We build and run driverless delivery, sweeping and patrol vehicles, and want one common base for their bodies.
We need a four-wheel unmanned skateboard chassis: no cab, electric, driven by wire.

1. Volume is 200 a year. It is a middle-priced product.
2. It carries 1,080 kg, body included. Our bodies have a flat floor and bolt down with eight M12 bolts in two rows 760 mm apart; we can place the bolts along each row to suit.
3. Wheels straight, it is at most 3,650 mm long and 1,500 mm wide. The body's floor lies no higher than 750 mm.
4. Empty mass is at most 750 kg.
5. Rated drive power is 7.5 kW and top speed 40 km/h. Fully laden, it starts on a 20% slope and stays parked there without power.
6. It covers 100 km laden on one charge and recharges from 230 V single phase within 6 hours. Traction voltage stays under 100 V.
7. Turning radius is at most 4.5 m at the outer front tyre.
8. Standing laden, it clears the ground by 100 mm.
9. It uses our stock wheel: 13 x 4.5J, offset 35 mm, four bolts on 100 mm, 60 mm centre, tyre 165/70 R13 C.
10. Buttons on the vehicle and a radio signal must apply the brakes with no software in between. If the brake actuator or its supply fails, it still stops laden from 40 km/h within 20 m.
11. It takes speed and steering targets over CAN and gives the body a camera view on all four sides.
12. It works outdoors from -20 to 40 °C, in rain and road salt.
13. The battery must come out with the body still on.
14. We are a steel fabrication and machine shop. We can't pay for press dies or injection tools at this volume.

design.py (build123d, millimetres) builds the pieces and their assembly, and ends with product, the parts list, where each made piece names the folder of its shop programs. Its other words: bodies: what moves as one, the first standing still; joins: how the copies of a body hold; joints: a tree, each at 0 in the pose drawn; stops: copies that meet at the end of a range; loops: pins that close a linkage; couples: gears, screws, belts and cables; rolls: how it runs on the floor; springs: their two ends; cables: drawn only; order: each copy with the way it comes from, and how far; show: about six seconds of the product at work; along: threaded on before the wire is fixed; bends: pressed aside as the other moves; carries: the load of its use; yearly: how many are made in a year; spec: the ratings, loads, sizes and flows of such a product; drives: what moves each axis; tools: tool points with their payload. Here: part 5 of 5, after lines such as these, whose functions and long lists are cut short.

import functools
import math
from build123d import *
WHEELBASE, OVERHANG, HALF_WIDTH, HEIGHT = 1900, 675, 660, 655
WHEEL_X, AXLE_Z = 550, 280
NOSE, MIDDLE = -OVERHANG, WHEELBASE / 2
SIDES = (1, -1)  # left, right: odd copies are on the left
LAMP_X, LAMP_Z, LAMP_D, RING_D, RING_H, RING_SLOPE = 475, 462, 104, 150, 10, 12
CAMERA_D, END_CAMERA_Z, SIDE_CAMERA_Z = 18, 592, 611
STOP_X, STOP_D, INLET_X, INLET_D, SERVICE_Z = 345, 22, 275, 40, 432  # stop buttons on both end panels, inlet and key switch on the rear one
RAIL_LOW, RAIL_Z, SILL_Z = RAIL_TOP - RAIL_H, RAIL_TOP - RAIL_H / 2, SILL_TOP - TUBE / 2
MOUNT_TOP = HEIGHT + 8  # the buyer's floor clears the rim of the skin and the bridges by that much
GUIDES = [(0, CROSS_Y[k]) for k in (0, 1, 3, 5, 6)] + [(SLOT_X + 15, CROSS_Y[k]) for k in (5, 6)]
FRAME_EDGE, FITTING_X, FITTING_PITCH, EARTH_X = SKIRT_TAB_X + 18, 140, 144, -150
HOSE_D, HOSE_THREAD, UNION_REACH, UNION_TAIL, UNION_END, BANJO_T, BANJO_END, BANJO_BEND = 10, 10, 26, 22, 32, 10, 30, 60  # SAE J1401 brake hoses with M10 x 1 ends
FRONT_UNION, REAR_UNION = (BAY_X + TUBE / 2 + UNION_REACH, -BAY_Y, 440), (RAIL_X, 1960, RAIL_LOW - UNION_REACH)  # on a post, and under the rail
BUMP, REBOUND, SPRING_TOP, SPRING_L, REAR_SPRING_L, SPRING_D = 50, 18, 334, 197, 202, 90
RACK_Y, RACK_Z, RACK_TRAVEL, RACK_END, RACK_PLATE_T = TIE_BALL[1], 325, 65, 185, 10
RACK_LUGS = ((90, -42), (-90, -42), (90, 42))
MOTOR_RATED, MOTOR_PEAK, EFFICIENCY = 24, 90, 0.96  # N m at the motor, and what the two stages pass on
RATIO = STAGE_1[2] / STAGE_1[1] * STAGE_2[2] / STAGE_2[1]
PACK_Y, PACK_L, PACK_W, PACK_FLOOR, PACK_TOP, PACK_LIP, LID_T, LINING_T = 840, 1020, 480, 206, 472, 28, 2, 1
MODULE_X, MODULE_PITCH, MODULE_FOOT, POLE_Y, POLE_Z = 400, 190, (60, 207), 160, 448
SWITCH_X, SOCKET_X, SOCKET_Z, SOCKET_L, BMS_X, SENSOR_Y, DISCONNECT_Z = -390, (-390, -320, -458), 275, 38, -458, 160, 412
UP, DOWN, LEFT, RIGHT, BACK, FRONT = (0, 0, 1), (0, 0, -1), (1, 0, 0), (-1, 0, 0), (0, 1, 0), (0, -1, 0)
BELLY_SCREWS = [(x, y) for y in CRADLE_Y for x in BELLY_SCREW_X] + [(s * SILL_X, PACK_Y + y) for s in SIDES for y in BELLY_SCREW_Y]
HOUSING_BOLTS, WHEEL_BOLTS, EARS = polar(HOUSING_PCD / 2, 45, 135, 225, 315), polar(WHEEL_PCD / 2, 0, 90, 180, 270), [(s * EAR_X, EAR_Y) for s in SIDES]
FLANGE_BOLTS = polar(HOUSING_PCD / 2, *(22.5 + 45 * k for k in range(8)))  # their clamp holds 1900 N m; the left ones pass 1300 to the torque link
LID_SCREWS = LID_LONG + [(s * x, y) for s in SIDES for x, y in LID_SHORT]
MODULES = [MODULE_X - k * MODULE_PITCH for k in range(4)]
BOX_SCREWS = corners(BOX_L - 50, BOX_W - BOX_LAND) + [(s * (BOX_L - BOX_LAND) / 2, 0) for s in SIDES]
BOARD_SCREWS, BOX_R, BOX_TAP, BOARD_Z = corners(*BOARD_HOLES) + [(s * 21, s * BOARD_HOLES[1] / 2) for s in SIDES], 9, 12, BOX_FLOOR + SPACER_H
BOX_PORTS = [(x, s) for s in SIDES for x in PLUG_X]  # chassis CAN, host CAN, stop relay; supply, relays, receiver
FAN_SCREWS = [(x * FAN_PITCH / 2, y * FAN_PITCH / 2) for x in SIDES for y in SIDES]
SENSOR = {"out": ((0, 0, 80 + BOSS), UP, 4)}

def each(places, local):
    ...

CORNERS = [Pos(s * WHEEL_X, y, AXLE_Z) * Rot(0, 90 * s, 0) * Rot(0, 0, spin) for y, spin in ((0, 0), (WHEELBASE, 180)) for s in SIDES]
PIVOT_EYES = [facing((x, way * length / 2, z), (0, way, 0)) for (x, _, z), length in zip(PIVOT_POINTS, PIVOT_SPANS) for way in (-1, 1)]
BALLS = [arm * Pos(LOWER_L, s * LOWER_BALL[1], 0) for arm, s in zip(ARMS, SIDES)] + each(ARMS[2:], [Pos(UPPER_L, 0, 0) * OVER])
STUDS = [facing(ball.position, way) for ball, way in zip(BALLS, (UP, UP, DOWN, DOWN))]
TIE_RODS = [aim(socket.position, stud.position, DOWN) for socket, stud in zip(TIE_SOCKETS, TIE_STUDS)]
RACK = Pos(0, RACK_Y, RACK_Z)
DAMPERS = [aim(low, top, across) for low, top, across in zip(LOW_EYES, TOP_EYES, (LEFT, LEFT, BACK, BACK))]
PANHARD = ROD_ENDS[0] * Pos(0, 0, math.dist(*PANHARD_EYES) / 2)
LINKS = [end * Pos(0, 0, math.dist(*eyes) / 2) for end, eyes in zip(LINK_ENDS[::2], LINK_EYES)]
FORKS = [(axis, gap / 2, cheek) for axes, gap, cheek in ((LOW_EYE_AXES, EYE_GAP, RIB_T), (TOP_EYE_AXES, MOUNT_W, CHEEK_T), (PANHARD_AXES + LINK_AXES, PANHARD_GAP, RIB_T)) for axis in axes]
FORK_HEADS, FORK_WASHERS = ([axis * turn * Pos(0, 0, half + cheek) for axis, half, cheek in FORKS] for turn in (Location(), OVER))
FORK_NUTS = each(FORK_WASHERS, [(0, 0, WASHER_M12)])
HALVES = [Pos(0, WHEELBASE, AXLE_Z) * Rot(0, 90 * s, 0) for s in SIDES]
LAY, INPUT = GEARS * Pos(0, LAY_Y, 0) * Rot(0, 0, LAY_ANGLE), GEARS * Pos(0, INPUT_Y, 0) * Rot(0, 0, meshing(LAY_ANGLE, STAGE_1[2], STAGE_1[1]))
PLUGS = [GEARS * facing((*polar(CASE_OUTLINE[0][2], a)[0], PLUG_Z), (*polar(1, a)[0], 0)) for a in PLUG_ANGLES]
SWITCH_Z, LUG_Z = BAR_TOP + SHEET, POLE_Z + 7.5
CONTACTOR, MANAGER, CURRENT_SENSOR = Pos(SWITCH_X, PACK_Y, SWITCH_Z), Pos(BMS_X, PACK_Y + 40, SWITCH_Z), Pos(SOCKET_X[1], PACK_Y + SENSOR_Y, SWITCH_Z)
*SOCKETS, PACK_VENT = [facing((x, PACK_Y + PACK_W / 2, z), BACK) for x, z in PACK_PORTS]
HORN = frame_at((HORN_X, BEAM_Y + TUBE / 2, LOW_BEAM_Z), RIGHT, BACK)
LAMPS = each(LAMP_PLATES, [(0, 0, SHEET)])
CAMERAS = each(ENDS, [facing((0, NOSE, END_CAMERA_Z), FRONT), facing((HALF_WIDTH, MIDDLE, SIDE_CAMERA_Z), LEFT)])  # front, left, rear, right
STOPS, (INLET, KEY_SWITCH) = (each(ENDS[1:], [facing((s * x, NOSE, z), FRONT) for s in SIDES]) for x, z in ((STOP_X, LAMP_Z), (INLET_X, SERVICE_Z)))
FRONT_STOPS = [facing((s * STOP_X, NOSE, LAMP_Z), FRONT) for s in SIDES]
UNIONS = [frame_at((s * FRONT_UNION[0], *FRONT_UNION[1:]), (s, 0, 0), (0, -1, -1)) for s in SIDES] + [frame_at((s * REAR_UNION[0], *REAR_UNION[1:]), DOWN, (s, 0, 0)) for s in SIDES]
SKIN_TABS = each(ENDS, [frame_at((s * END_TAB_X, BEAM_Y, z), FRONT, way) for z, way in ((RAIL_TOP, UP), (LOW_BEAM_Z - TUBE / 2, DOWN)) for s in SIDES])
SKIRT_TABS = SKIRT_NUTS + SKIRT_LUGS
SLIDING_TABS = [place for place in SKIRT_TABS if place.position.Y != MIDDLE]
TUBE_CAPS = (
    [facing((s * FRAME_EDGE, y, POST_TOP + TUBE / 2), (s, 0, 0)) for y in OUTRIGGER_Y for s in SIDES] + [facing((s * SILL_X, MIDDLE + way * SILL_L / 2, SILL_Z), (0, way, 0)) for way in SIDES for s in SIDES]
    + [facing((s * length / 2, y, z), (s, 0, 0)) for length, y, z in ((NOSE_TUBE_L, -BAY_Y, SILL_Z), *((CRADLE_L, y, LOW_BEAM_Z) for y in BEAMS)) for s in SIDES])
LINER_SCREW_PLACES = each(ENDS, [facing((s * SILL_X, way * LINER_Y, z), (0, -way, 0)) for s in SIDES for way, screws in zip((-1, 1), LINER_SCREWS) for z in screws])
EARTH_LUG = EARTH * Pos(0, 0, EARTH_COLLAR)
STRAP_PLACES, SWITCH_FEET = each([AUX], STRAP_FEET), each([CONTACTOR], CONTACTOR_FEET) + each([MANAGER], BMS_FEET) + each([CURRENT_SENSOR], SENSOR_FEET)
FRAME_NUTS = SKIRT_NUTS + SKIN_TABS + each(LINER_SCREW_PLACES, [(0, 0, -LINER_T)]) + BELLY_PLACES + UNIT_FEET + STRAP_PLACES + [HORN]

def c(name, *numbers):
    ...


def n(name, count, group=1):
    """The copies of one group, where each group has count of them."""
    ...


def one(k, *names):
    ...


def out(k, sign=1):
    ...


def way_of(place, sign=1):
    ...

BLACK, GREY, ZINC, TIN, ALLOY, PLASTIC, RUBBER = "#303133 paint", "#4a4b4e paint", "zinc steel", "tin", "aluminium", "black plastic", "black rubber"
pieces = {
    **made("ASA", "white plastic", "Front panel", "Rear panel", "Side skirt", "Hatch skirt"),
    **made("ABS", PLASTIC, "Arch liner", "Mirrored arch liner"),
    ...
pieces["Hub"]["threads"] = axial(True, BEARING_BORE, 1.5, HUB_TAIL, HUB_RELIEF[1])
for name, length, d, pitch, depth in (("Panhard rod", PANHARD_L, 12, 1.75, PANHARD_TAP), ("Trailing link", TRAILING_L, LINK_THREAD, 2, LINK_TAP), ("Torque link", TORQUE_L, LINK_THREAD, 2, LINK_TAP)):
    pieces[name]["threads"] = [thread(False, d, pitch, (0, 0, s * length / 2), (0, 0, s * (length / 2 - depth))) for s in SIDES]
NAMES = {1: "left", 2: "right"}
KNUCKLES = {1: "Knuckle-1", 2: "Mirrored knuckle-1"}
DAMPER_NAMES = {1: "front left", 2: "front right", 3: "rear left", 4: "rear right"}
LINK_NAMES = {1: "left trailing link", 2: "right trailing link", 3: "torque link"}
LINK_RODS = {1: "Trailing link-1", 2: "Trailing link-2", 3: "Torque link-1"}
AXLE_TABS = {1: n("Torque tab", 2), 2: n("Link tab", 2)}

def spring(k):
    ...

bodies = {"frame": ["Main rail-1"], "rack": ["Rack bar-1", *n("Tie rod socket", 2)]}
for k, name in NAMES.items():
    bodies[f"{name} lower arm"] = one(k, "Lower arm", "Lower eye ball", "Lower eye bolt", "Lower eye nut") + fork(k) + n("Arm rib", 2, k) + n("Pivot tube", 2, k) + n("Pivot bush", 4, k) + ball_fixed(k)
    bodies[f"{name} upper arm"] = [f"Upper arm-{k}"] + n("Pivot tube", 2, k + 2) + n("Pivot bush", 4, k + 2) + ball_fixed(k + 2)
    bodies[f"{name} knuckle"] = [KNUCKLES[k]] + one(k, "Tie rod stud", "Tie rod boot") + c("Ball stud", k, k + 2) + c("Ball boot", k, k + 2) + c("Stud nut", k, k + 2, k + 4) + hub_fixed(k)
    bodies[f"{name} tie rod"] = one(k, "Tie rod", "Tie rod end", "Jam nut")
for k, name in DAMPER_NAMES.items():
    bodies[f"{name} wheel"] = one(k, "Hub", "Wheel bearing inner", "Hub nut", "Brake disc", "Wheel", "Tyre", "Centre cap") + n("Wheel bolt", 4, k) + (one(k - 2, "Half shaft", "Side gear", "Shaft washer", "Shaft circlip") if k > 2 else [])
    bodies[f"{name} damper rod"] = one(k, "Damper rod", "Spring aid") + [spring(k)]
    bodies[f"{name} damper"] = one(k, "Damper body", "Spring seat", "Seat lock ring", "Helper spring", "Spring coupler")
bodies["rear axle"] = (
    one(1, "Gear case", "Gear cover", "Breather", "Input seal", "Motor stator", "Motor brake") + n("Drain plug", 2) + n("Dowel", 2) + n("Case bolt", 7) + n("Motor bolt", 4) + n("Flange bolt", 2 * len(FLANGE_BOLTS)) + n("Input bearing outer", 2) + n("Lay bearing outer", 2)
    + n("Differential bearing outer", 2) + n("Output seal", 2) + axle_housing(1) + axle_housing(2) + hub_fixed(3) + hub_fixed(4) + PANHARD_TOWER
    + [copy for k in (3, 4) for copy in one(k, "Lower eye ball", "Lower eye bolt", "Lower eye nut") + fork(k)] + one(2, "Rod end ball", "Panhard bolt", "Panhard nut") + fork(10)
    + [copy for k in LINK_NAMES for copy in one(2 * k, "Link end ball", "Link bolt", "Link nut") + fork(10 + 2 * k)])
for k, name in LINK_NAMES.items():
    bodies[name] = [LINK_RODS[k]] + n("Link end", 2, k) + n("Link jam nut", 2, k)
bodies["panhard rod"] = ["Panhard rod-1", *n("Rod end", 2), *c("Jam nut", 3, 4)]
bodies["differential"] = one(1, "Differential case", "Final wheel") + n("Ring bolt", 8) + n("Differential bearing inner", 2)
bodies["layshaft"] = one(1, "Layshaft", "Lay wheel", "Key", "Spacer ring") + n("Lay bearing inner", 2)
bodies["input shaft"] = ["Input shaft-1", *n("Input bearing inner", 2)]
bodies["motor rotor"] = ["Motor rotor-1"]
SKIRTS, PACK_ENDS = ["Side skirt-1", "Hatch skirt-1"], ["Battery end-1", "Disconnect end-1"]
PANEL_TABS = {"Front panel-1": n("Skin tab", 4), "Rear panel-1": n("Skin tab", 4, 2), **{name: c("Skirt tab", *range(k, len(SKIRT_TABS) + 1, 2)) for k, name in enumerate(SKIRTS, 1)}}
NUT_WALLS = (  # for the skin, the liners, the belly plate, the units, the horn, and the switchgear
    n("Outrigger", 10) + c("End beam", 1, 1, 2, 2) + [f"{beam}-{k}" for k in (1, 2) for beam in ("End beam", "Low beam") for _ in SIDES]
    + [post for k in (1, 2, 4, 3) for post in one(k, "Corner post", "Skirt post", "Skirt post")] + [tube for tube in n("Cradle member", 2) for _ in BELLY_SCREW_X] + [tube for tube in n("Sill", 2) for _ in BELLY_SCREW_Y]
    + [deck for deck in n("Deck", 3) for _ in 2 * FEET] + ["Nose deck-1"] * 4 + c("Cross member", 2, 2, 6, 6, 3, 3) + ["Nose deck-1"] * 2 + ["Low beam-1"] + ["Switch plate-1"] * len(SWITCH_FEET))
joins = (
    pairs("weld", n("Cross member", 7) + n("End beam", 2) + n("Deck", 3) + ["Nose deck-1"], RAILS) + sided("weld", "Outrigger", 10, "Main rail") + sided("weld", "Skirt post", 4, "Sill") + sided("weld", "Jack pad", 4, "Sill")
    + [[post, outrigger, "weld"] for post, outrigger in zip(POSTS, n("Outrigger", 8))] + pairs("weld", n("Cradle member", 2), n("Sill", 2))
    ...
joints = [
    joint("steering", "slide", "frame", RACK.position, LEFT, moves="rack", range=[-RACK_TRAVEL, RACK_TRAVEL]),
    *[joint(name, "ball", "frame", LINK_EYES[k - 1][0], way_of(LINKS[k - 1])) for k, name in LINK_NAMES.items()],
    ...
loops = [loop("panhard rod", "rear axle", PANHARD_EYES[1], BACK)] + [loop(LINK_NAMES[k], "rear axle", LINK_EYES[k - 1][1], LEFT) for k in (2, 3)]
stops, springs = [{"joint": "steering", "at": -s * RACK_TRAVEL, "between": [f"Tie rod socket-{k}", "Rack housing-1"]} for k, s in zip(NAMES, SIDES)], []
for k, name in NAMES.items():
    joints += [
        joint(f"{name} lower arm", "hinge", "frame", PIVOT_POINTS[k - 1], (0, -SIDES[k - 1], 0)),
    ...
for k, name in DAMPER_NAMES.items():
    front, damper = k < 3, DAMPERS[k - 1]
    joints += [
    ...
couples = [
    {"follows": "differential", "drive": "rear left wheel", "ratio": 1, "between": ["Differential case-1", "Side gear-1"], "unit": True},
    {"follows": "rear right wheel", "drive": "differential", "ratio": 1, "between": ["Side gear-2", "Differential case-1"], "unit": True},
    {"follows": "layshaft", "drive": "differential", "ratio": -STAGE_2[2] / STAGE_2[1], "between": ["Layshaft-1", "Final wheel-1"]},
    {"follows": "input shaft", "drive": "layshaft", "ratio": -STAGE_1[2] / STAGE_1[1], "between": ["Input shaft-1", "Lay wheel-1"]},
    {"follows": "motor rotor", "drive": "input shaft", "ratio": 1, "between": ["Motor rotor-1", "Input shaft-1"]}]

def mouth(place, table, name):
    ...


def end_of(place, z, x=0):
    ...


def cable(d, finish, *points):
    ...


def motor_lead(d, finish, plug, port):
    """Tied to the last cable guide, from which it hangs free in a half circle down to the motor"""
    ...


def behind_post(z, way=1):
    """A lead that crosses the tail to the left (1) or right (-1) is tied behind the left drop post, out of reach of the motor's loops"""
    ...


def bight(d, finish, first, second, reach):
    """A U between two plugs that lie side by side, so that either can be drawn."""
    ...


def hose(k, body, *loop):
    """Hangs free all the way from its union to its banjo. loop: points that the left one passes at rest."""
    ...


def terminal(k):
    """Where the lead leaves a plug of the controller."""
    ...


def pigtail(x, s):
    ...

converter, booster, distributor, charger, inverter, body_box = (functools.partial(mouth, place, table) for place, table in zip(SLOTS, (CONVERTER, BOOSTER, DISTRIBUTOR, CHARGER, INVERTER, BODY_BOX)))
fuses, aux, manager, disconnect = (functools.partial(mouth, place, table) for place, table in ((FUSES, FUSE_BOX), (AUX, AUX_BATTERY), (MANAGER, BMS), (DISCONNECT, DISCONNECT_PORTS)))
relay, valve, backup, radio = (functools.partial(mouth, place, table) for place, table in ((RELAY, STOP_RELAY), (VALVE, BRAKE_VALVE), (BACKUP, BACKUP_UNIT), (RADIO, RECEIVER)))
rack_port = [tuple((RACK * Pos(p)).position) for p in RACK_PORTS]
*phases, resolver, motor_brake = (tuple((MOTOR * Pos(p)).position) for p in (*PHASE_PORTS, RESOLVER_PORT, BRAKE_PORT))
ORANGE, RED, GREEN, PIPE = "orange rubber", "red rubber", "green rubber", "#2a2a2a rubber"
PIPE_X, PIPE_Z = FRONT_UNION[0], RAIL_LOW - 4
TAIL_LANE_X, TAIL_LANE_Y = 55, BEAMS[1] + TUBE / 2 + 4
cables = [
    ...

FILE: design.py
    cable(14, ORANGE, (MODULE_X, 724, LUG_Z), (MODULE_X, PACK_Y, LUG_Z), (SOCKET_X[1], PACK_Y, LUG_Z), (SOCKET_X[1], 930, SOCKET_Z), end_of(SOCKETS[1], -26)),
    *[cable(5, RUBBER, (x, PACK_Y + 197, z), (x, 1058, z), (BMS_X, 1058, z), manager(f"tap{k}")) for k, x in enumerate(MODULES) for z in [manager(f"tap{k}")[2]]],
    cable(6, RUBBER, manager("link"), end_of(SOCKETS[2], -26)),
    cable(4, RUBBER, manager("coil"), (-402, 930, SWITCH_Z + 25), (-402, 871, SWITCH_Z + 25)),
    cable(4, RUBBER, mouth(CURRENT_SENSOR, SENSOR, "out"), (-320, 1000, SWITCH_Z + 120), (-380, 950, SWITCH_Z + 120), manager("sensor")),
    # Traction
    cable(14, ORANGE, end_of(SOCKETS[0], SOCKET_L), (SOCKET_X[0], 1290, SOCKET_Z), (400, 1290, SOCKET_Z), (400, 1290, 470), (400, 1200, 593), distributor("plus")),
    cable(14, ORANGE, end_of(SOCKETS[1], SOCKET_L), (SOCKET_X[1], 1272, SOCKET_Z), (330, 1272, SOCKET_Z), (330, 1272, 450), (330, 1165, 593), distributor("minus")),
    cable(8, RUBBER, end_of(SOCKETS[2], SOCKET_L), (SOCKET_X[2], 1308, SOCKET_Z), (468, 1308, SOCKET_Z), (468, 1308, 450), (440, 1125, 593), distributor("pack")),
    cable(14, ORANGE, distributor("out_plus"), inverter("plus")),
    cable(14, ORANGE, distributor("out_minus"), inverter("minus")),
    *[motor_lead(14, ORANGE, inverter(phase), port) for phase, port in zip("uvw", phases)],
    *[motor_lead(6, RUBBER, inverter(name), port) for name, port in (("resolver", resolver), ("brake", motor_brake))],
    cable(8, ORANGE, distributor("converter"), converter("supply")),
    bight(14, ORANGE, charger("out"), distributor("charger"), 56),
    cable(10, ORANGE, charger("mains"), (-278, 1155, 597), (-278, 1240, 597), (-235, 1295, 597), (-235, 2370, 597), (-235, 2370, 432), (-275, 2440, 432), end_of(INLET, -55)),
    cable(5, GREEN, end_of(INLET, -55, 12), (-287, 2457.4, SERVICE_Z), (-287, 2457.4, 475), (EARTH_X, 2457.4, 475), end_of(EARTH_LUG, 3.6, 24)),
    # 12 V
    cable(16, RED, converter("out"), (110, 420, 593), (23, 300, 583), fuses("converter")),
    cable(9, RED, aux("plus"), (-100, -530, 563), (-22, -530, 563), fuses("plus")),
    cable(9, RUBBER, aux("minus"), (-204, -535, 538), (0, -535, 538), fuses("minus")),
    cable(10, RUBBER, fuses("steering"), (-23, -60, 583), (-100, 40, 583), rack_port[0]),
    cable(10, RUBBER, fuses("booster"), (0, 420, 583), (-40, 460, 586), (-82, 505, 605), booster("power")),
    cable(8, RUBBER, fuses("body"), (-8, 1396, 605), (-80, 1396, 593), body_box("power")),
    cable(6, RED, fuses("key"), (100, -333, 593), (100, -270, 623), (8, -100, 623), (8, 2395, 623), (8, 2395, SERVICE_Z), *behind_post(SERVICE_Z), (INLET_X, 2470, SERVICE_Z), end_of(KEY_SWITCH, -55)),
    cable(6, RED, fuses("charge"), (80, -311, 593), (80, -262, 623), (-8, -110, 623), (-8, 800, 623), (-115, 860, 623), (-115, 930, 593), charger("aux")),
    cable(6, RUBBER, terminal(4), (108, -441, 593), fuses("controller")),
    cable(6, RUBBER, terminal(5), (148, -441, 605), (110, -463, 605), fuses("relays")),
    cable(6, RUBBER, terminal(6), (188, -441, 585), (182, -509, 585), radio("out")),
    *[pigtail(x, s) for x, s in BOX_PORTS],
    cable(8, RED, aux("backup"), (-186, 269, 607), backup("power")),
    cable(5, RUBBER, fuses("horn"), (-22, -250, 550), (-50, -216.5, 530), (-50, -216.5, 425), tuple((HORN * Pos(0, 75, 46)).position)),
    *[cable(5, RUBBER, fuses(name), (s * 20, -552, 603), (s * LAMP_X, -552, 603), (s * LAMP_X, -552, LAMP_Z), end_of(lamp, -18)) for name, s, lamp in zip(NAMES.values(), SIDES, LAMPS)],
    cable(5, RUBBER, fuses("tail"), (20, 2410, 605), (20, 2410, 478), (TAIL_LANE_X, 2410, 478), *behind_post(478), (471, 2410, 478), (471, 2455, LAMP_Z), end_of(LAMPS[3], -18, 4)),
    cable(5, RUBBER, end_of(LAMPS[3], -18, -4), (479, 2440, LAMP_Z), (479, 2440, 400), *behind_post(400, -1), (0, 2440, 400), (-LAMP_X, 2440, 400), (-LAMP_X, 2440, LAMP_Z), end_of(LAMPS[2], -18)),
    # Stop loop
    cable(8, RED, fuses("stop"), (128, -355, 593), (128, -290, 623), (128, 228, 623), relay("supply")),
    cable(6, RED, terminal(3), (188, -259, 605), (188, 228, 605), relay("enable")),
    cable(6, RED, relay("radio"), (168, 228, 623), (168, -400, 623), (349, -450, 623), (349, -450, LAMP_Z), end_of(FRONT_STOPS[0], -55, 4)),
    cable(6, RED, end_of(FRONT_STOPS[0], -55, -4), (341, -505, LAMP_Z), (-341, -505, LAMP_Z), end_of(FRONT_STOPS[1], -55, 4)),
    cable(6, RED, end_of(FRONT_STOPS[1], -55, -4), (-349, -480, LAMP_Z), (310, -480, LAMP_Z), (310, -480, 623), (196, -522, 623), radio("stop")),
    cable(6, RED, relay("out"), (100, 262, 605), (34, 330, 605), (34, 2320, 605), (34, 2320, LAMP_Z), *behind_post(LAMP_Z), (341, 2470, LAMP_Z), end_of(STOPS[1], -55, 4)),
    cable(6, RED, end_of(STOPS[1], -55, -4), (349, 2450, LAMP_Z), (349, 2450, 415), *behind_post(415, -1), (0, 2450, 415), (-349, 2450, 415), (-349, 2450, LAMP_Z), end_of(STOPS[0], -55, 4)),
    cable(6, RED, end_of(STOPS[0], -55, -4), (-341, 2425, LAMP_Z), (24, 2425, LAMP_Z), (24, 2425, 623), (24, 390, 623), (122, 262, 623), relay("back")),
    cable(6, RED, relay("drives"), (144, 262, 623), (40, 400, 623), (40, 875, 623), (80, 930, 593), distributor("stop")),
    cable(6, RED, distributor("release"), inverter("release")),
    cable(6, RED, relay("booster"), (-28, 262, 552), (-28, 315, 576), (-28, 660, 576), booster("stop")),
    cable(6, RED, relay("backup"), (30, 228, 510), (0, 246, 465), (-30, 265, 510), backup("stop")),
    # CAN
    cable(6, RUBBER, terminal(1), (108, -259, 578), (108, -130, 578), (108, -90, 530), (-125, -90, 530), (-125, 40, 530), rack_port[1]),
    cable(6, RUBBER, rack_port[2], (-150, 40, 560), (-128, 130, 603), (-128, 269, 603), backup("can_in")),
    cable(6, RUBBER, backup("can_out"), (-128, 305, 605), (-128, 420, 605), (-104, 470, 605), booster("can_in")),
    bight(6, RUBBER, booster("can_out"), converter("can_in"), 35),
    cable(6, RUBBER, converter("can_out"), (78, 770, 593), (40, 810, 586), (40, 910, 586), (-90, 910, 586), (-90, 940, 593), charger("can_in")),
    bight(6, RUBBER, charger("can_out"), distributor("can_in"), -35),
    cable(6, RUBBER, distributor("can_out"), inverter("can")),
    cable(6, RUBBER, terminal(2), (148, -259, 595), (-22, -240, 595), (-22, 1378, 595), (-105, 1378, 593), body_box("can")),
    # Cameras
    cable(4, RUBBER, end_of(CAMERAS[0], -32), (0, -600, 592), (-34, -540, 626), (-34, -280, 626), (-34, -245, 605), (-34, 1290, 605), (-130, 1290, 593), body_box("front")),
    *[cable(4, RUBBER, end_of(camera, -32), (s * 500, MIDDLE, SIDE_CAMERA_Z), (s * 300, MIDDLE, 630), (lane, MIDDLE, 630), (lane, 1260, 630), (x, 1310, 593), body_box(name)) for name, s, lane, camera in zip(NAMES.values(), SIDES, (-200, -212), CAMERAS[1::2]) for x in [body_box(name)[0]]],
    cable(4, RUBBER, end_of(CAMERAS[2], -32), (0, 2480, 592), (-34, 2440, 605), (-34, 1750, 605), (-130, 1750, 593), body_box("rear")),
    # Brake pipes, in a front and a rear circuit; they are clipped along rails and cross members
    *[cable(5, PIPE, booster(name), (x, 435, 555), (x, 400, 600), (x, 305, 600), backup(f"{name}_in")) for name in ("front", "rear") for x in [booster(name)[0]]],
    cable(5, PIPE, backup("left"), (-110, 269, 456), (-50, 214, PIPE_Z), (PIPE_X, 214, PIPE_Z), (PIPE_X, -144, PIPE_Z), end_of(UNIONS[0], -UNION_TAIL)),
    cable(5, PIPE, backup("right"), (-170, 269, 456), (-PIPE_X, 214, PIPE_Z), (-PIPE_X, -144, PIPE_Z), end_of(UNIONS[1], -UNION_TAIL)),
    cable(5, PIPE, backup("rear"), (-14, 305, 510), (-14, 305, 574), (-14, 1836, 574), (-14, 1836, RAIL_Z), valve("inlet")),
    cable(5, PIPE, valve("left"), (158, 1836, REAR_UNION[2]), (158, *REAR_UNION[1:]), end_of(UNIONS[2], -UNION_TAIL)),
    cable(5, PIPE, valve("right"), (122, 1836, 474), (60, 1814, PIPE_Z), (-215, 1814, PIPE_Z), (-215, *REAR_UNION[1:]), end_of(UNIONS[3], -UNION_TAIL)),
    # Brake hoses. A front one is 375 long, and its ends are 318 apart at most, on the inner lock in rebound; a rear one is 310 long, for 250. They bend on R50 at least, and clear all else by 13
    *[hose(k, f"{name} knuckle", (257, -241, 375), (282, -226, 300), (344, -149, 296), (397, -113, 319)) for k, name in NAMES.items()],
    *[hose(k + 2, "rear axle", (343, 1968, 468), (394, 2013, 463), (415, 2052, 396), (426, 2038, 343)) for k in NAMES],
]


def put(what, way=None, travel=120, path=None):
    step = {"put": [what] if isinstance(what, str) else what}
    return step | ({"path": path} if path else {"from": way, "travel": travel} if way else {})


def group(name, *steps):
    return {"group": name, "steps": list(steps)}


def both(name, count, sign=1, travel=120):
    """Left copies from the left, right ones from the right."""
    return [put(c(name, *range(k, count + 1, 2)), out(k, sign), travel) for k in NAMES]


def over_and_under(names, places, back, level=AXLE_Z):
    """Screws and nuts round a tube: those above it come from above, the others from below."""
    return [put(name, path=[tuple(back), (0, 0, math.copysign(350, place.position.Z - level))]) for name, place in zip(names, places)]


def hub_group(k):
    return group(f"hub {k}", put(f"Bearing housing-{k}"), put(one(k, "Wheel bearing outer", "Wheel bearing inner"), out(k)), put(f"Bearing circlip-{k}", out(k)), put(f"Hub-{k}", out(k)), put(f"Hub nut-{k}", out(k, -1)))


def ball_steps(k):
    return [put(one(k, "Ball joint", "Ball stud", "Ball boot"), path=[way_of(BALLS[k - 1], -25), way_of(STUDS[k - 1], -100)]), put(n("Ball joint screw", 3, k), way_of(BALLS[k - 1], -1), 40)]


def arm_group(k, arm, *more):
    eyes = [step for j in (2 * k - 1, 2 * k) for step in (put(f"Pivot tube-{j}", out(k, -1)), *[put(bush, way_of(PIVOT_EYES[j - 1], s), 35) for bush, s in zip(n("Pivot bush", 2, j), SIDES)], put(f"Pivot sleeve-{j}", way_of(PIVOT_EYES[j - 1]), 70))]
    return group(f"arm {k}", put(arm), *more, *eyes, *ball_steps(k))


def pivot_steps(k):
    ends = [(j, way_of(PIVOT_EYES[j - 1]), way_of(PIVOT_EYES[j - 1], -1)) for j in (2 * k - 1, 2 * k)]
    return [put(n("Pivot shim", 4, k), DOWN, 50), *[step for j, head, tip in ends for step in (
        put(f"Pivot washer-{2 * j - 1}", head, 20), put(f"Pivot bolt-{j}", head, 120), put(f"Pivot washer-{2 * j}", tip, 30), put(f"Pivot nut-{j}", tip, 26))]]


def fork_steps(k, name, number, *path):
    """Shims along that path, then bolt, washer and nut."""
    head, tip = way_of(FORK_HEADS[k - 1]), way_of(FORK_NUTS[k - 1])
    return [put(n("Fork shim", 2, k), path=[tuple(move) for move in path]), put(f"{name} bolt-{number}", head, 2 * sum(FORKS[k - 1][1:]) + 38), put(f"Fork washer-{k}", tip, 33), put(f"{name} nut-{number}", tip, 30)]


def damper_steps(k):
    down = way_of(DAMPERS[k - 1], -1)
    return [
        group(f"damper {k}", put(one(k, "Damper body", "Damper rod", "Spring aid", "Lower eye ball", "Upper eye ball")), put(spring(k), down, 380), put(one(k, "Helper spring", "Spring coupler"), down, 190), put(f"Spring seat-{k}", down, 170), put(f"Seat lock ring-{k}", down, 160)),
        put(f"@damper {k}", DOWN, 450), *fork_steps(k + 4, "Upper eye", k, out(k, 40))]


def front_corner(k):
    stud_nut = lambda j, lift: put(f"Stud nut-{j}", path=[(0, 0, lift), out(k, -40), (0, -250, 0), (0, 0, -300)])
    rod = way_of(TIE_RODS[k - 1])
    return [
        put(one(k, "Tie rod socket", "Tie rod"), out(k), 300), put(f"Bellows-{k}", out(k), 400), put(f"Jam nut-{k}", rod), put(one(k, "Tie rod end", "Tie rod stud", "Tie rod boot"), rod),
        arm_group(k + 2, f"Upper arm-{k}"), put(f"@arm {k + 2}", out(k), 350), *pivot_steps(k + 2),
        hub_group(k), group(f"knuckle {k}", put(KNUCKLES[k]), put(f"@hub {k}", out(k)), put(n("Housing bolt", 4, k), out(k, -1), 60), put(f"Brake disc-{k}", out(k)), put(f"Front caliper-{k}", FRONT), put(n("Caliper bolt", 2, k), out(k, -1), 60)),
        put(f"@knuckle {k}", path=[(0, 0, -48), tuple(Vector(out(k)) * 300)]), stud_nut(k + 2, -25), put(f"Stud nut-{k + 4}", DOWN, 200), *damper_steps(k),
        arm_group(k, f"Lower arm-{k}", put(n("Arm rib", 2, k), UP)), put(f"@arm {k}", DOWN, 200), *pivot_steps(k), put(f"Stud nut-{k}", path=[(0, 0, 25), out(k, -22), (0, -250, 0), (0, 0, -300)]),
        *fork_steps(k, "Lower eye", k, Vector(out(k, -45)) + (0, 0, 15), (0, -250, 0), (0, 0, -300))]


def rod_group(name, rod, place, *ends):
    """ends: for each, its jam nut and the two parts of its rod end."""
    return group(name, put(rod), *[put(what, way_of(place, -s)) for s, (nut, *end) in zip(SIDES, ends) for what in (nut, end)])


def link_steps(k, way, *forks):
    """The link, and the bolts of these of its two forks."""
    link = rod_group(LINK_NAMES[k], LINK_RODS[k], LINKS[k - 1], *[one(j, "Link jam nut", "Link end", "Link end ball") for j in (2 * k - 1, 2 * k)])
    return [link, put(f"@{LINK_NAMES[k]}", way, 250), *[step for j in forks for step in fork_steps(10 + j, "Link", j, Vector(way) * 45)]]

def axle_side(k):
    tower = [put(n("Panhard cheek", 2), RIGHT, 150), put("Panhard shelf-1", UP), put(n("Panhard tab", 2), UP)]
    seats = [place.position for place in each([HALVES[k - 1]], FLANGE_BOLTS)]
    flange_bolts = [put(name, path=[out(k, 32), (0, -350, 0) if seat.Y < WHEELBASE else (0, 0, math.copysign(350, seat.Z - AXLE_Z))]) for name, seat in zip(n("Flange bolt", len(seats), k), seats)]
    return [
        group(f"tube {k}", put(f"Axle tube-{k}"), *tower * (k == 1), put(AXLE_TABS[k], out(k), 300), put(n("Damper tab", 2, k), out(k), 200), put(f"Case flange-{k}", out(k, -1)), put(f"Axle flange-{k}", out(k))),
        put(f"@tube {k}", out(k)), *flange_bolts, put(f"Half shaft-{k}", out(k), 620), hub_group(k + 2), put(f"@hub {k + 2}", out(k), 150),
        *over_and_under(n("Housing bolt", 4, k + 2), each([CORNERS[k + 1]], HOUSING_BOLTS), out(k, -35)), put(f"Shaft washer-{k}", out(k)), put(f"Shaft circlip-{k}", out(k)),
        put(f"Brake disc-{k + 2}", out(k)), put(f"Rear caliper-{k}", BACK), put(n("Caliper bolt", 2, k + 2), out(k, -1), 40)]


def bearing(name, k, way):
    return put(one(k, f"{name} bearing inner", f"{name} bearing outer"), way)


def panel_steps(name, way, *fittings):
    return [group(name, put(name), *fittings), put(f"@{name}", way, 200)]


def camera_steps(k):
    return [put(f"Camera seal-{k}", way_of(CAMERAS[k - 1])), put(f"Camera-{k}", way_of(CAMERAS[k - 1])), put(f"Camera nut-{k}", way_of(CAMERAS[k - 1], -1))]


order = [
    # The frame is welded, then coated
    put("Main rail-1"), put(n("Cross member", 7), RIGHT), put("Main rail-2", RIGHT), put("End beam-1", FRONT), put("End beam-2", BACK), put(n("Outrigger", 10), UP),
    put(n("Frame post", 8) + n("Skirt post", 4) + n("Corner post", 4) + n("Drop post", 4), DOWN), *both("Upper longeron", 2), put("Rack plate-1", DOWN, 200), put(n("Sill", 2) + ["Nose tube-1"] + n("Low beam", 2), DOWN),
    put(n("Cradle member", 2), DOWN), put(n("Lower longeron", 2), DOWN), put(n("Link hanger", 4), DOWN, 320), *both("Hose bracket", 4), put(n("Jack pad", 4), DOWN), put(n("Lamp plate", 2), FRONT), put(n("Lamp plate", 2, 2), BACK),
    *[put(n("Lower tab", 4, k) + n("Upper tab", 4, k), out(k), 200) for k in NAMES], put(n("Panhard ear", 2) + n("Pack pin", 2), DOWN), put("Earth stud-1", FRONT, 40), *both("Skirt lug", 8), *both("Beam cap", 4),
    *[put([f"Tube cap-{k}" for k, place in enumerate(TUBE_CAPS, 1) if Vector(way_of(place)).dot(Vector(way)) > 0.9], way, 30) for way in (LEFT, RIGHT, FRONT, BACK)],
    *[step for k in range(1, 9) for step in (group(f"mount {k}", put(f"Mount plate-{k}"), put(n("Mount cheek", 2, k) + [f"Weld nut-{k}"], DOWN)), put(f"@mount {k}", UP))],
    put(n("Deck", 3) + ["Nose deck-1"], UP), put(n("Bridge post", 4) + n("Cable guide", len(GUIDES)) + n("Battery stop", 2), UP), put(n("Bridge", 2), UP),
    put(n("Large rivet nut", 8), DOWN, 60), *[put([f"Rivet nut-{k}" for k, place in enumerate(FRAME_NUTS, 1) if Vector(way_of(place)).dot(Vector(way)) > 0.9], way, 30) for way in (UP, DOWN)],
    *[put(f"Rivet nut-{k}", way_of(place), 30) for k, place in enumerate(FRAME_NUTS, 1) if abs(way_of(place)[1]) > 0.9],
    # Steering and front suspension
    put(["Rack housing-1", "Rack bar-1"], path=[(0, -20, 0), (0, 0, 450)]), *over_and_under(n("Rack bolt", 3), [RACK * Pos(x, 0, z) for x, z in RACK_LUGS], (0, -45, 0), RACK_Z), *front_corner(1), *front_corner(2),
    # Rear axle
    group("axle",
          put("Gear cover-1"), put(n("Dowel", 2), LEFT), put("Lay bearing outer-2", LEFT),
          group("differential", put(["Differential case-1", *n("Side gear", 2)]), put("Final wheel-1", RIGHT), put(n("Ring bolt", 8), LEFT), bearing("Differential", 1, LEFT), bearing("Differential", 2, RIGHT)), put("@differential", LEFT, 150),
          group("input", put("Input shaft-1"), bearing("Input", 2, RIGHT)), put("@input", LEFT, 150),
          group("lay", put("Layshaft-1"), put("Key-1", tuple(Plane(LAY).x_dir), 40), put("Lay wheel-1", LEFT), put("Spacer ring-1", LEFT), *both("Lay bearing inner", 2)), put("@lay", LEFT, 200),
          bearing("Input", 1, LEFT), group("case", put("Gear case-1"), put("Lay bearing outer-1", RIGHT)), put("@case", LEFT, 150), put(n("Case bolt", 7), RIGHT), put(["Output seal-1", "Input seal-1"], LEFT), put("Output seal-2", RIGHT),
          *[put(name, way_of(place), 40) for name, place in zip(["Breather-1", *n("Drain plug", 2)], PLUGS)],
          put(one(1, "Motor stator", "Motor rotor", "Motor brake"), LEFT), put(n("Motor bolt", 4), RIGHT, 180), *axle_side(1), *axle_side(2),
          rod_group("panhard", "Panhard rod-1", PANHARD, *[[f"Jam nut-{k + 2}", *one(k, "Rod end", "Rod end ball")] for k in NAMES]), put("@panhard", UP, 200), *fork_steps(10, "Panhard", 2, (0, 0, 40)), *link_steps(3, UP, 6)),
    *damper_steps(3), *damper_steps(4), put("@axle", DOWN, 400),
    *[step for fork_at in ((3, "Lower eye", 3), (4, "Lower eye", 4), (9, "Panhard", 1)) for step in fork_steps(*fork_at, (0, 0, -40))], *fork_steps(15, "Link", 5, (0, 20, -50), (0, 0, -250)), *link_steps(1, DOWN, 1, 2), *link_steps(2, DOWN, 3, 4),
    # Battery
    group("battery",
          put("Battery tub-1"), put(n("Module bar", 2), UP, 260), *[put(end, out(k)) for k, end in enumerate(PACK_ENDS, 1)], put(n("Lid nut", len(LID_SCREWS)), UP, 30), put(n("Battery module", 4) + ["Switch plate-1"], UP, 260),
          put(n("Rivet nut", len(NUT_WALLS))[len(FRAME_NUTS):], UP, 260), put(n("Module screw", 16) + n("Switch plate screw", 4), UP, 260),
          put("Service disconnect-1", RIGHT), put(n("Disconnect screw", 4), LEFT, 40),
          put(c("Panel seal", 3, 4, 5, 6), BACK), put(n("Traction socket", 2) + ["Signal socket-1", "Pack vent-1"], BACK), put(c("Panel nut", 3, 4, 5), path=[(0, -35, 0), (0, 0, 200)]), put("Panel nut-6", path=[(0, -35, 0), (0, 0, 200)]),
          put(one(1, "Contactor", "Battery manager", "Current sensor"), UP, 260), put(n("Switchgear screw", len(SWITCH_FEET)), UP, 260), put(n("Busbar", 3) + n("Cable lug", 2), UP), put(n("Pole washer", 8), UP), put(n("Pole bolt", 8), UP),
          put("Battery gasket-1", UP), group("lid", put("Battery lid-1"), put("Lid lining-1", DOWN)), put("@lid", UP), put(n("Lid screw", len(LID_SCREWS)), UP)),
    put("@battery", DOWN, 320), put(n("Battery washer", 8), DOWN, 40), put(n("Battery bolt", 8), DOWN, 40), put("Service plug-1", RIGHT), put("Belly plate-1", DOWN), put(n("Belly washer", len(BELLY_SCREWS)), DOWN), put(n("Belly screw", len(BELLY_SCREWS)), DOWN),
    # Electrics
    group("controller", put("Controller box-1"), put(n("Board spacer", len(BOARD_SCREWS)), UP), put("Controller board-1", UP), put(n("Board screw", len(BOARD_SCREWS)), UP), put(n("Controller socket", 3), BACK), put(n("Controller socket", 3, 2), FRONT), put("Controller gasket-1", UP), put("Controller lid-1", UP), put(n("Controller screw", len(BOX_SCREWS)), UP)),
    put("@controller", UP, 200), put(c("Controller screw", 7, 8, 9, 10), DOWN), put(one(1, "Converter", "Distribution box", "Body interface", "Fuse box", "Receiver", "Aux battery"), UP, 200),
    *[put(one(1, unit, f"{unit} fan"), UP, 200) for unit in ("Charger", "Inverter")], put(n("Fan screw", 2 * len(FAN_SCREWS)), UP), put(one(1, "Brake booster", "Brake reservoir"), UP, 200),
    put(n("Unit screw", 28), UP, 200), put("Battery strap-1", UP, 200), put(n("Strap screw", 2), UP, 200), put("Horn-1", path=[(0, 10, 0), (0, 0, -200)]), put("Strap screw-3", BACK, 40),
    *[put(n("Controller plug", 3, k), path=[(0, 15 * s, 0), (0, 0, 200)]) for k, s in zip(NAMES, SIDES)], *[put(copy, FRONT, 40) for copy in one(1, "Earth lug", "Earth washer", "Earth nut")],
    put("Stop relay-1", path=[(0, 10, 0), (0, 0, 200)]), put("Brake valve-1", path=[(0, 10, 0), (0, 0, 200)]), *[put(copy, BACK, 60) for copy in c("Unit screw", 29, 30, 31, 32)],
    put("Backup brake unit-1", path=[(0, -10, 0), (0, 0, 200)]), *[put(copy, FRONT, 60) for copy in c("Unit screw", 33, 34)],
    *[step for k, union in enumerate(UNIONS, 1) for step in (put(f"Hose union-{k}", way_of(union), 30), put(f"Union nut-{k}", way_of(union, -1), 25), put(f"Banjo-{k}", out(k, -1), 20), put(f"Banjo bolt-{k}", out(k, -1), 25))],
    *[put([f"{name}-{k}", *n(f"{name} lens", 2, k)], way) for name, way in (("Headlamp", FRONT), ("Tail lamp", BACK)) for k in NAMES], *[put(n("Lamp screw", 6, k), path=[(0, 70 * s, 0), (0, 0, -400)]) for k, s in zip(NAMES, SIDES)],
    # Liners, skin and wheels
    put(["Arch liner-1", "Mirrored arch liner-2"], LEFT, 300), put(["Arch liner-2", "Mirrored arch liner-1"], RIGHT, 300), *[put(copy, way_of(place), 30) for k, place in enumerate(LINER_SCREW_PLACES, 1) for copy in one(k, "Liner washer", "Liner screw")],
    *panel_steps("Front panel-1", FRONT, put(PANEL_TABS["Front panel-1"], BACK), *camera_steps(1), put(n("Backing plate", 2, 2), BACK), put(c("Panel seal", 7, 8), FRONT), put(n("Stop button", 2, 2), FRONT), put(c("Panel nut", 7, 8), BACK)),
    *panel_steps("Rear panel-1", BACK, put(PANEL_TABS["Rear panel-1"], FRONT), *camera_steps(3), put(n("Backing plate", 2), FRONT), put(n("Panel seal", 2) + n("Large panel seal", 2), BACK), put(n("Stop button", 2) + one(1, "Charge inlet", "Key switch"), BACK), put(n("Panel nut", 2) + n("Large panel nut", 2), FRONT)),
    *[put(f"Skin screw-{k}", way_of(place), 30) for k, place in enumerate(SKIN_TABS, 1)],
    *both("Skirt tab", len(SKIRT_TABS)), put(n("Slide bush", len(SLIDING_TABS)) + n("Skirt washer", 2), DOWN, 30), put(n("Skirt screw", len(SKIRT_TABS)), DOWN, 30),
    *panel_steps(SKIRTS[0], LEFT, *camera_steps(2), put(one(1, "Reflector", "Reflector tape"), LEFT)),
    *panel_steps(SKIRTS[1], RIGHT, *camera_steps(4), put(one(2, "Reflector", "Reflector tape"), RIGHT), put("Hatch frame-1", RIGHT), put("Hatch lid-1", RIGHT)),
    *[step for k in DAMPER_NAMES for step in (put(one(k, "Wheel", "Tyre"), out(k), 250), put(n("Wheel bolt", 4, k), out(k)), put(f"Centre cap-{k}", out(k)))],
]

BUMPED = {f"{name} suspension": BUMP - 1 for name in DAMPER_NAMES.values()}
product = {
    "name": "Four-wheel unmanned skateboard chassis",
    "yearly": 200,
    "pieces": pieces, "bodies": bodies, "joins": joins, "joints": joints, "loops": loops, "stops": stops, "couples": couples, "springs": springs, "cables": cables, "order": order,
    "bends": [[f"Bellows-{k}", f"{name}-{k}"] for k in NAMES for name in ("Tie rod socket", "Tie rod")] + [one(k, "Spring aid", "Damper body") for k in DAMPER_NAMES],
    "rolls": {"along": FRONT, "wheels": [[f"{name} wheel", f"Tyre-{k}"] for k, name in DAMPER_NAMES.items()], "driven_by": "rear left wheel"},
    # 299 and 1120 N m through 12.97:1, the rated torque to 24 km/h and less on to 40; a laden start on 20% takes 970 N m. The motor's spring brake gives 1040 N m at the wheels, and parks it on that slope.
    "drives": [
        {"joint": "rear left wheel", "by": ["Motor stator-1", "Motor rotor-1"], "rated": round(MOTOR_RATED * RATIO * EFFICIENCY), "peak": round(MOTOR_PEAK * RATIO * EFFICIENCY), "speed": 2270, "brake": True},
        {"joint": "steering", "by": ["Rack housing-1", "Rack bar-1"], "rated": 6000, "peak": 8000, "speed": 55}],
    "tools": [{"on": "Cross member-4", "at": (0, MIDDLE, MOUNT_TOP), "payload_kg": 1080}],
    "carries": [{"on": n("Mount plate", 8), "newtons": 10600}],
    "show": [
        {"move": {"rear left wheel": 300}, "seconds": 0.8},
        {"move": {"steering": -RACK_TRAVEL}, "seconds": 1.2},
        {"move": {"steering": -RACK_TRAVEL, **BUMPED}, "seconds": 0.5},
        {"move": {"steering": RACK_TRAVEL, **BUMPED}, "seconds": 2.4},
        {"move": {"steering": 0, **dict.fromkeys(BUMPED, 0)}, "seconds": 1.2},
        {"move": {"rear left wheel": 0}, "seconds": 0.8}],
    "spec": {"grams": 620000, "size": [2 * HALF_WIDTH, WHEELBASE + 2 * OVERHANG, MOUNT_TOP], "volts": 76.8, "watts": 7500, "mates": [["Hub-1", "PCD 100"]]},
}
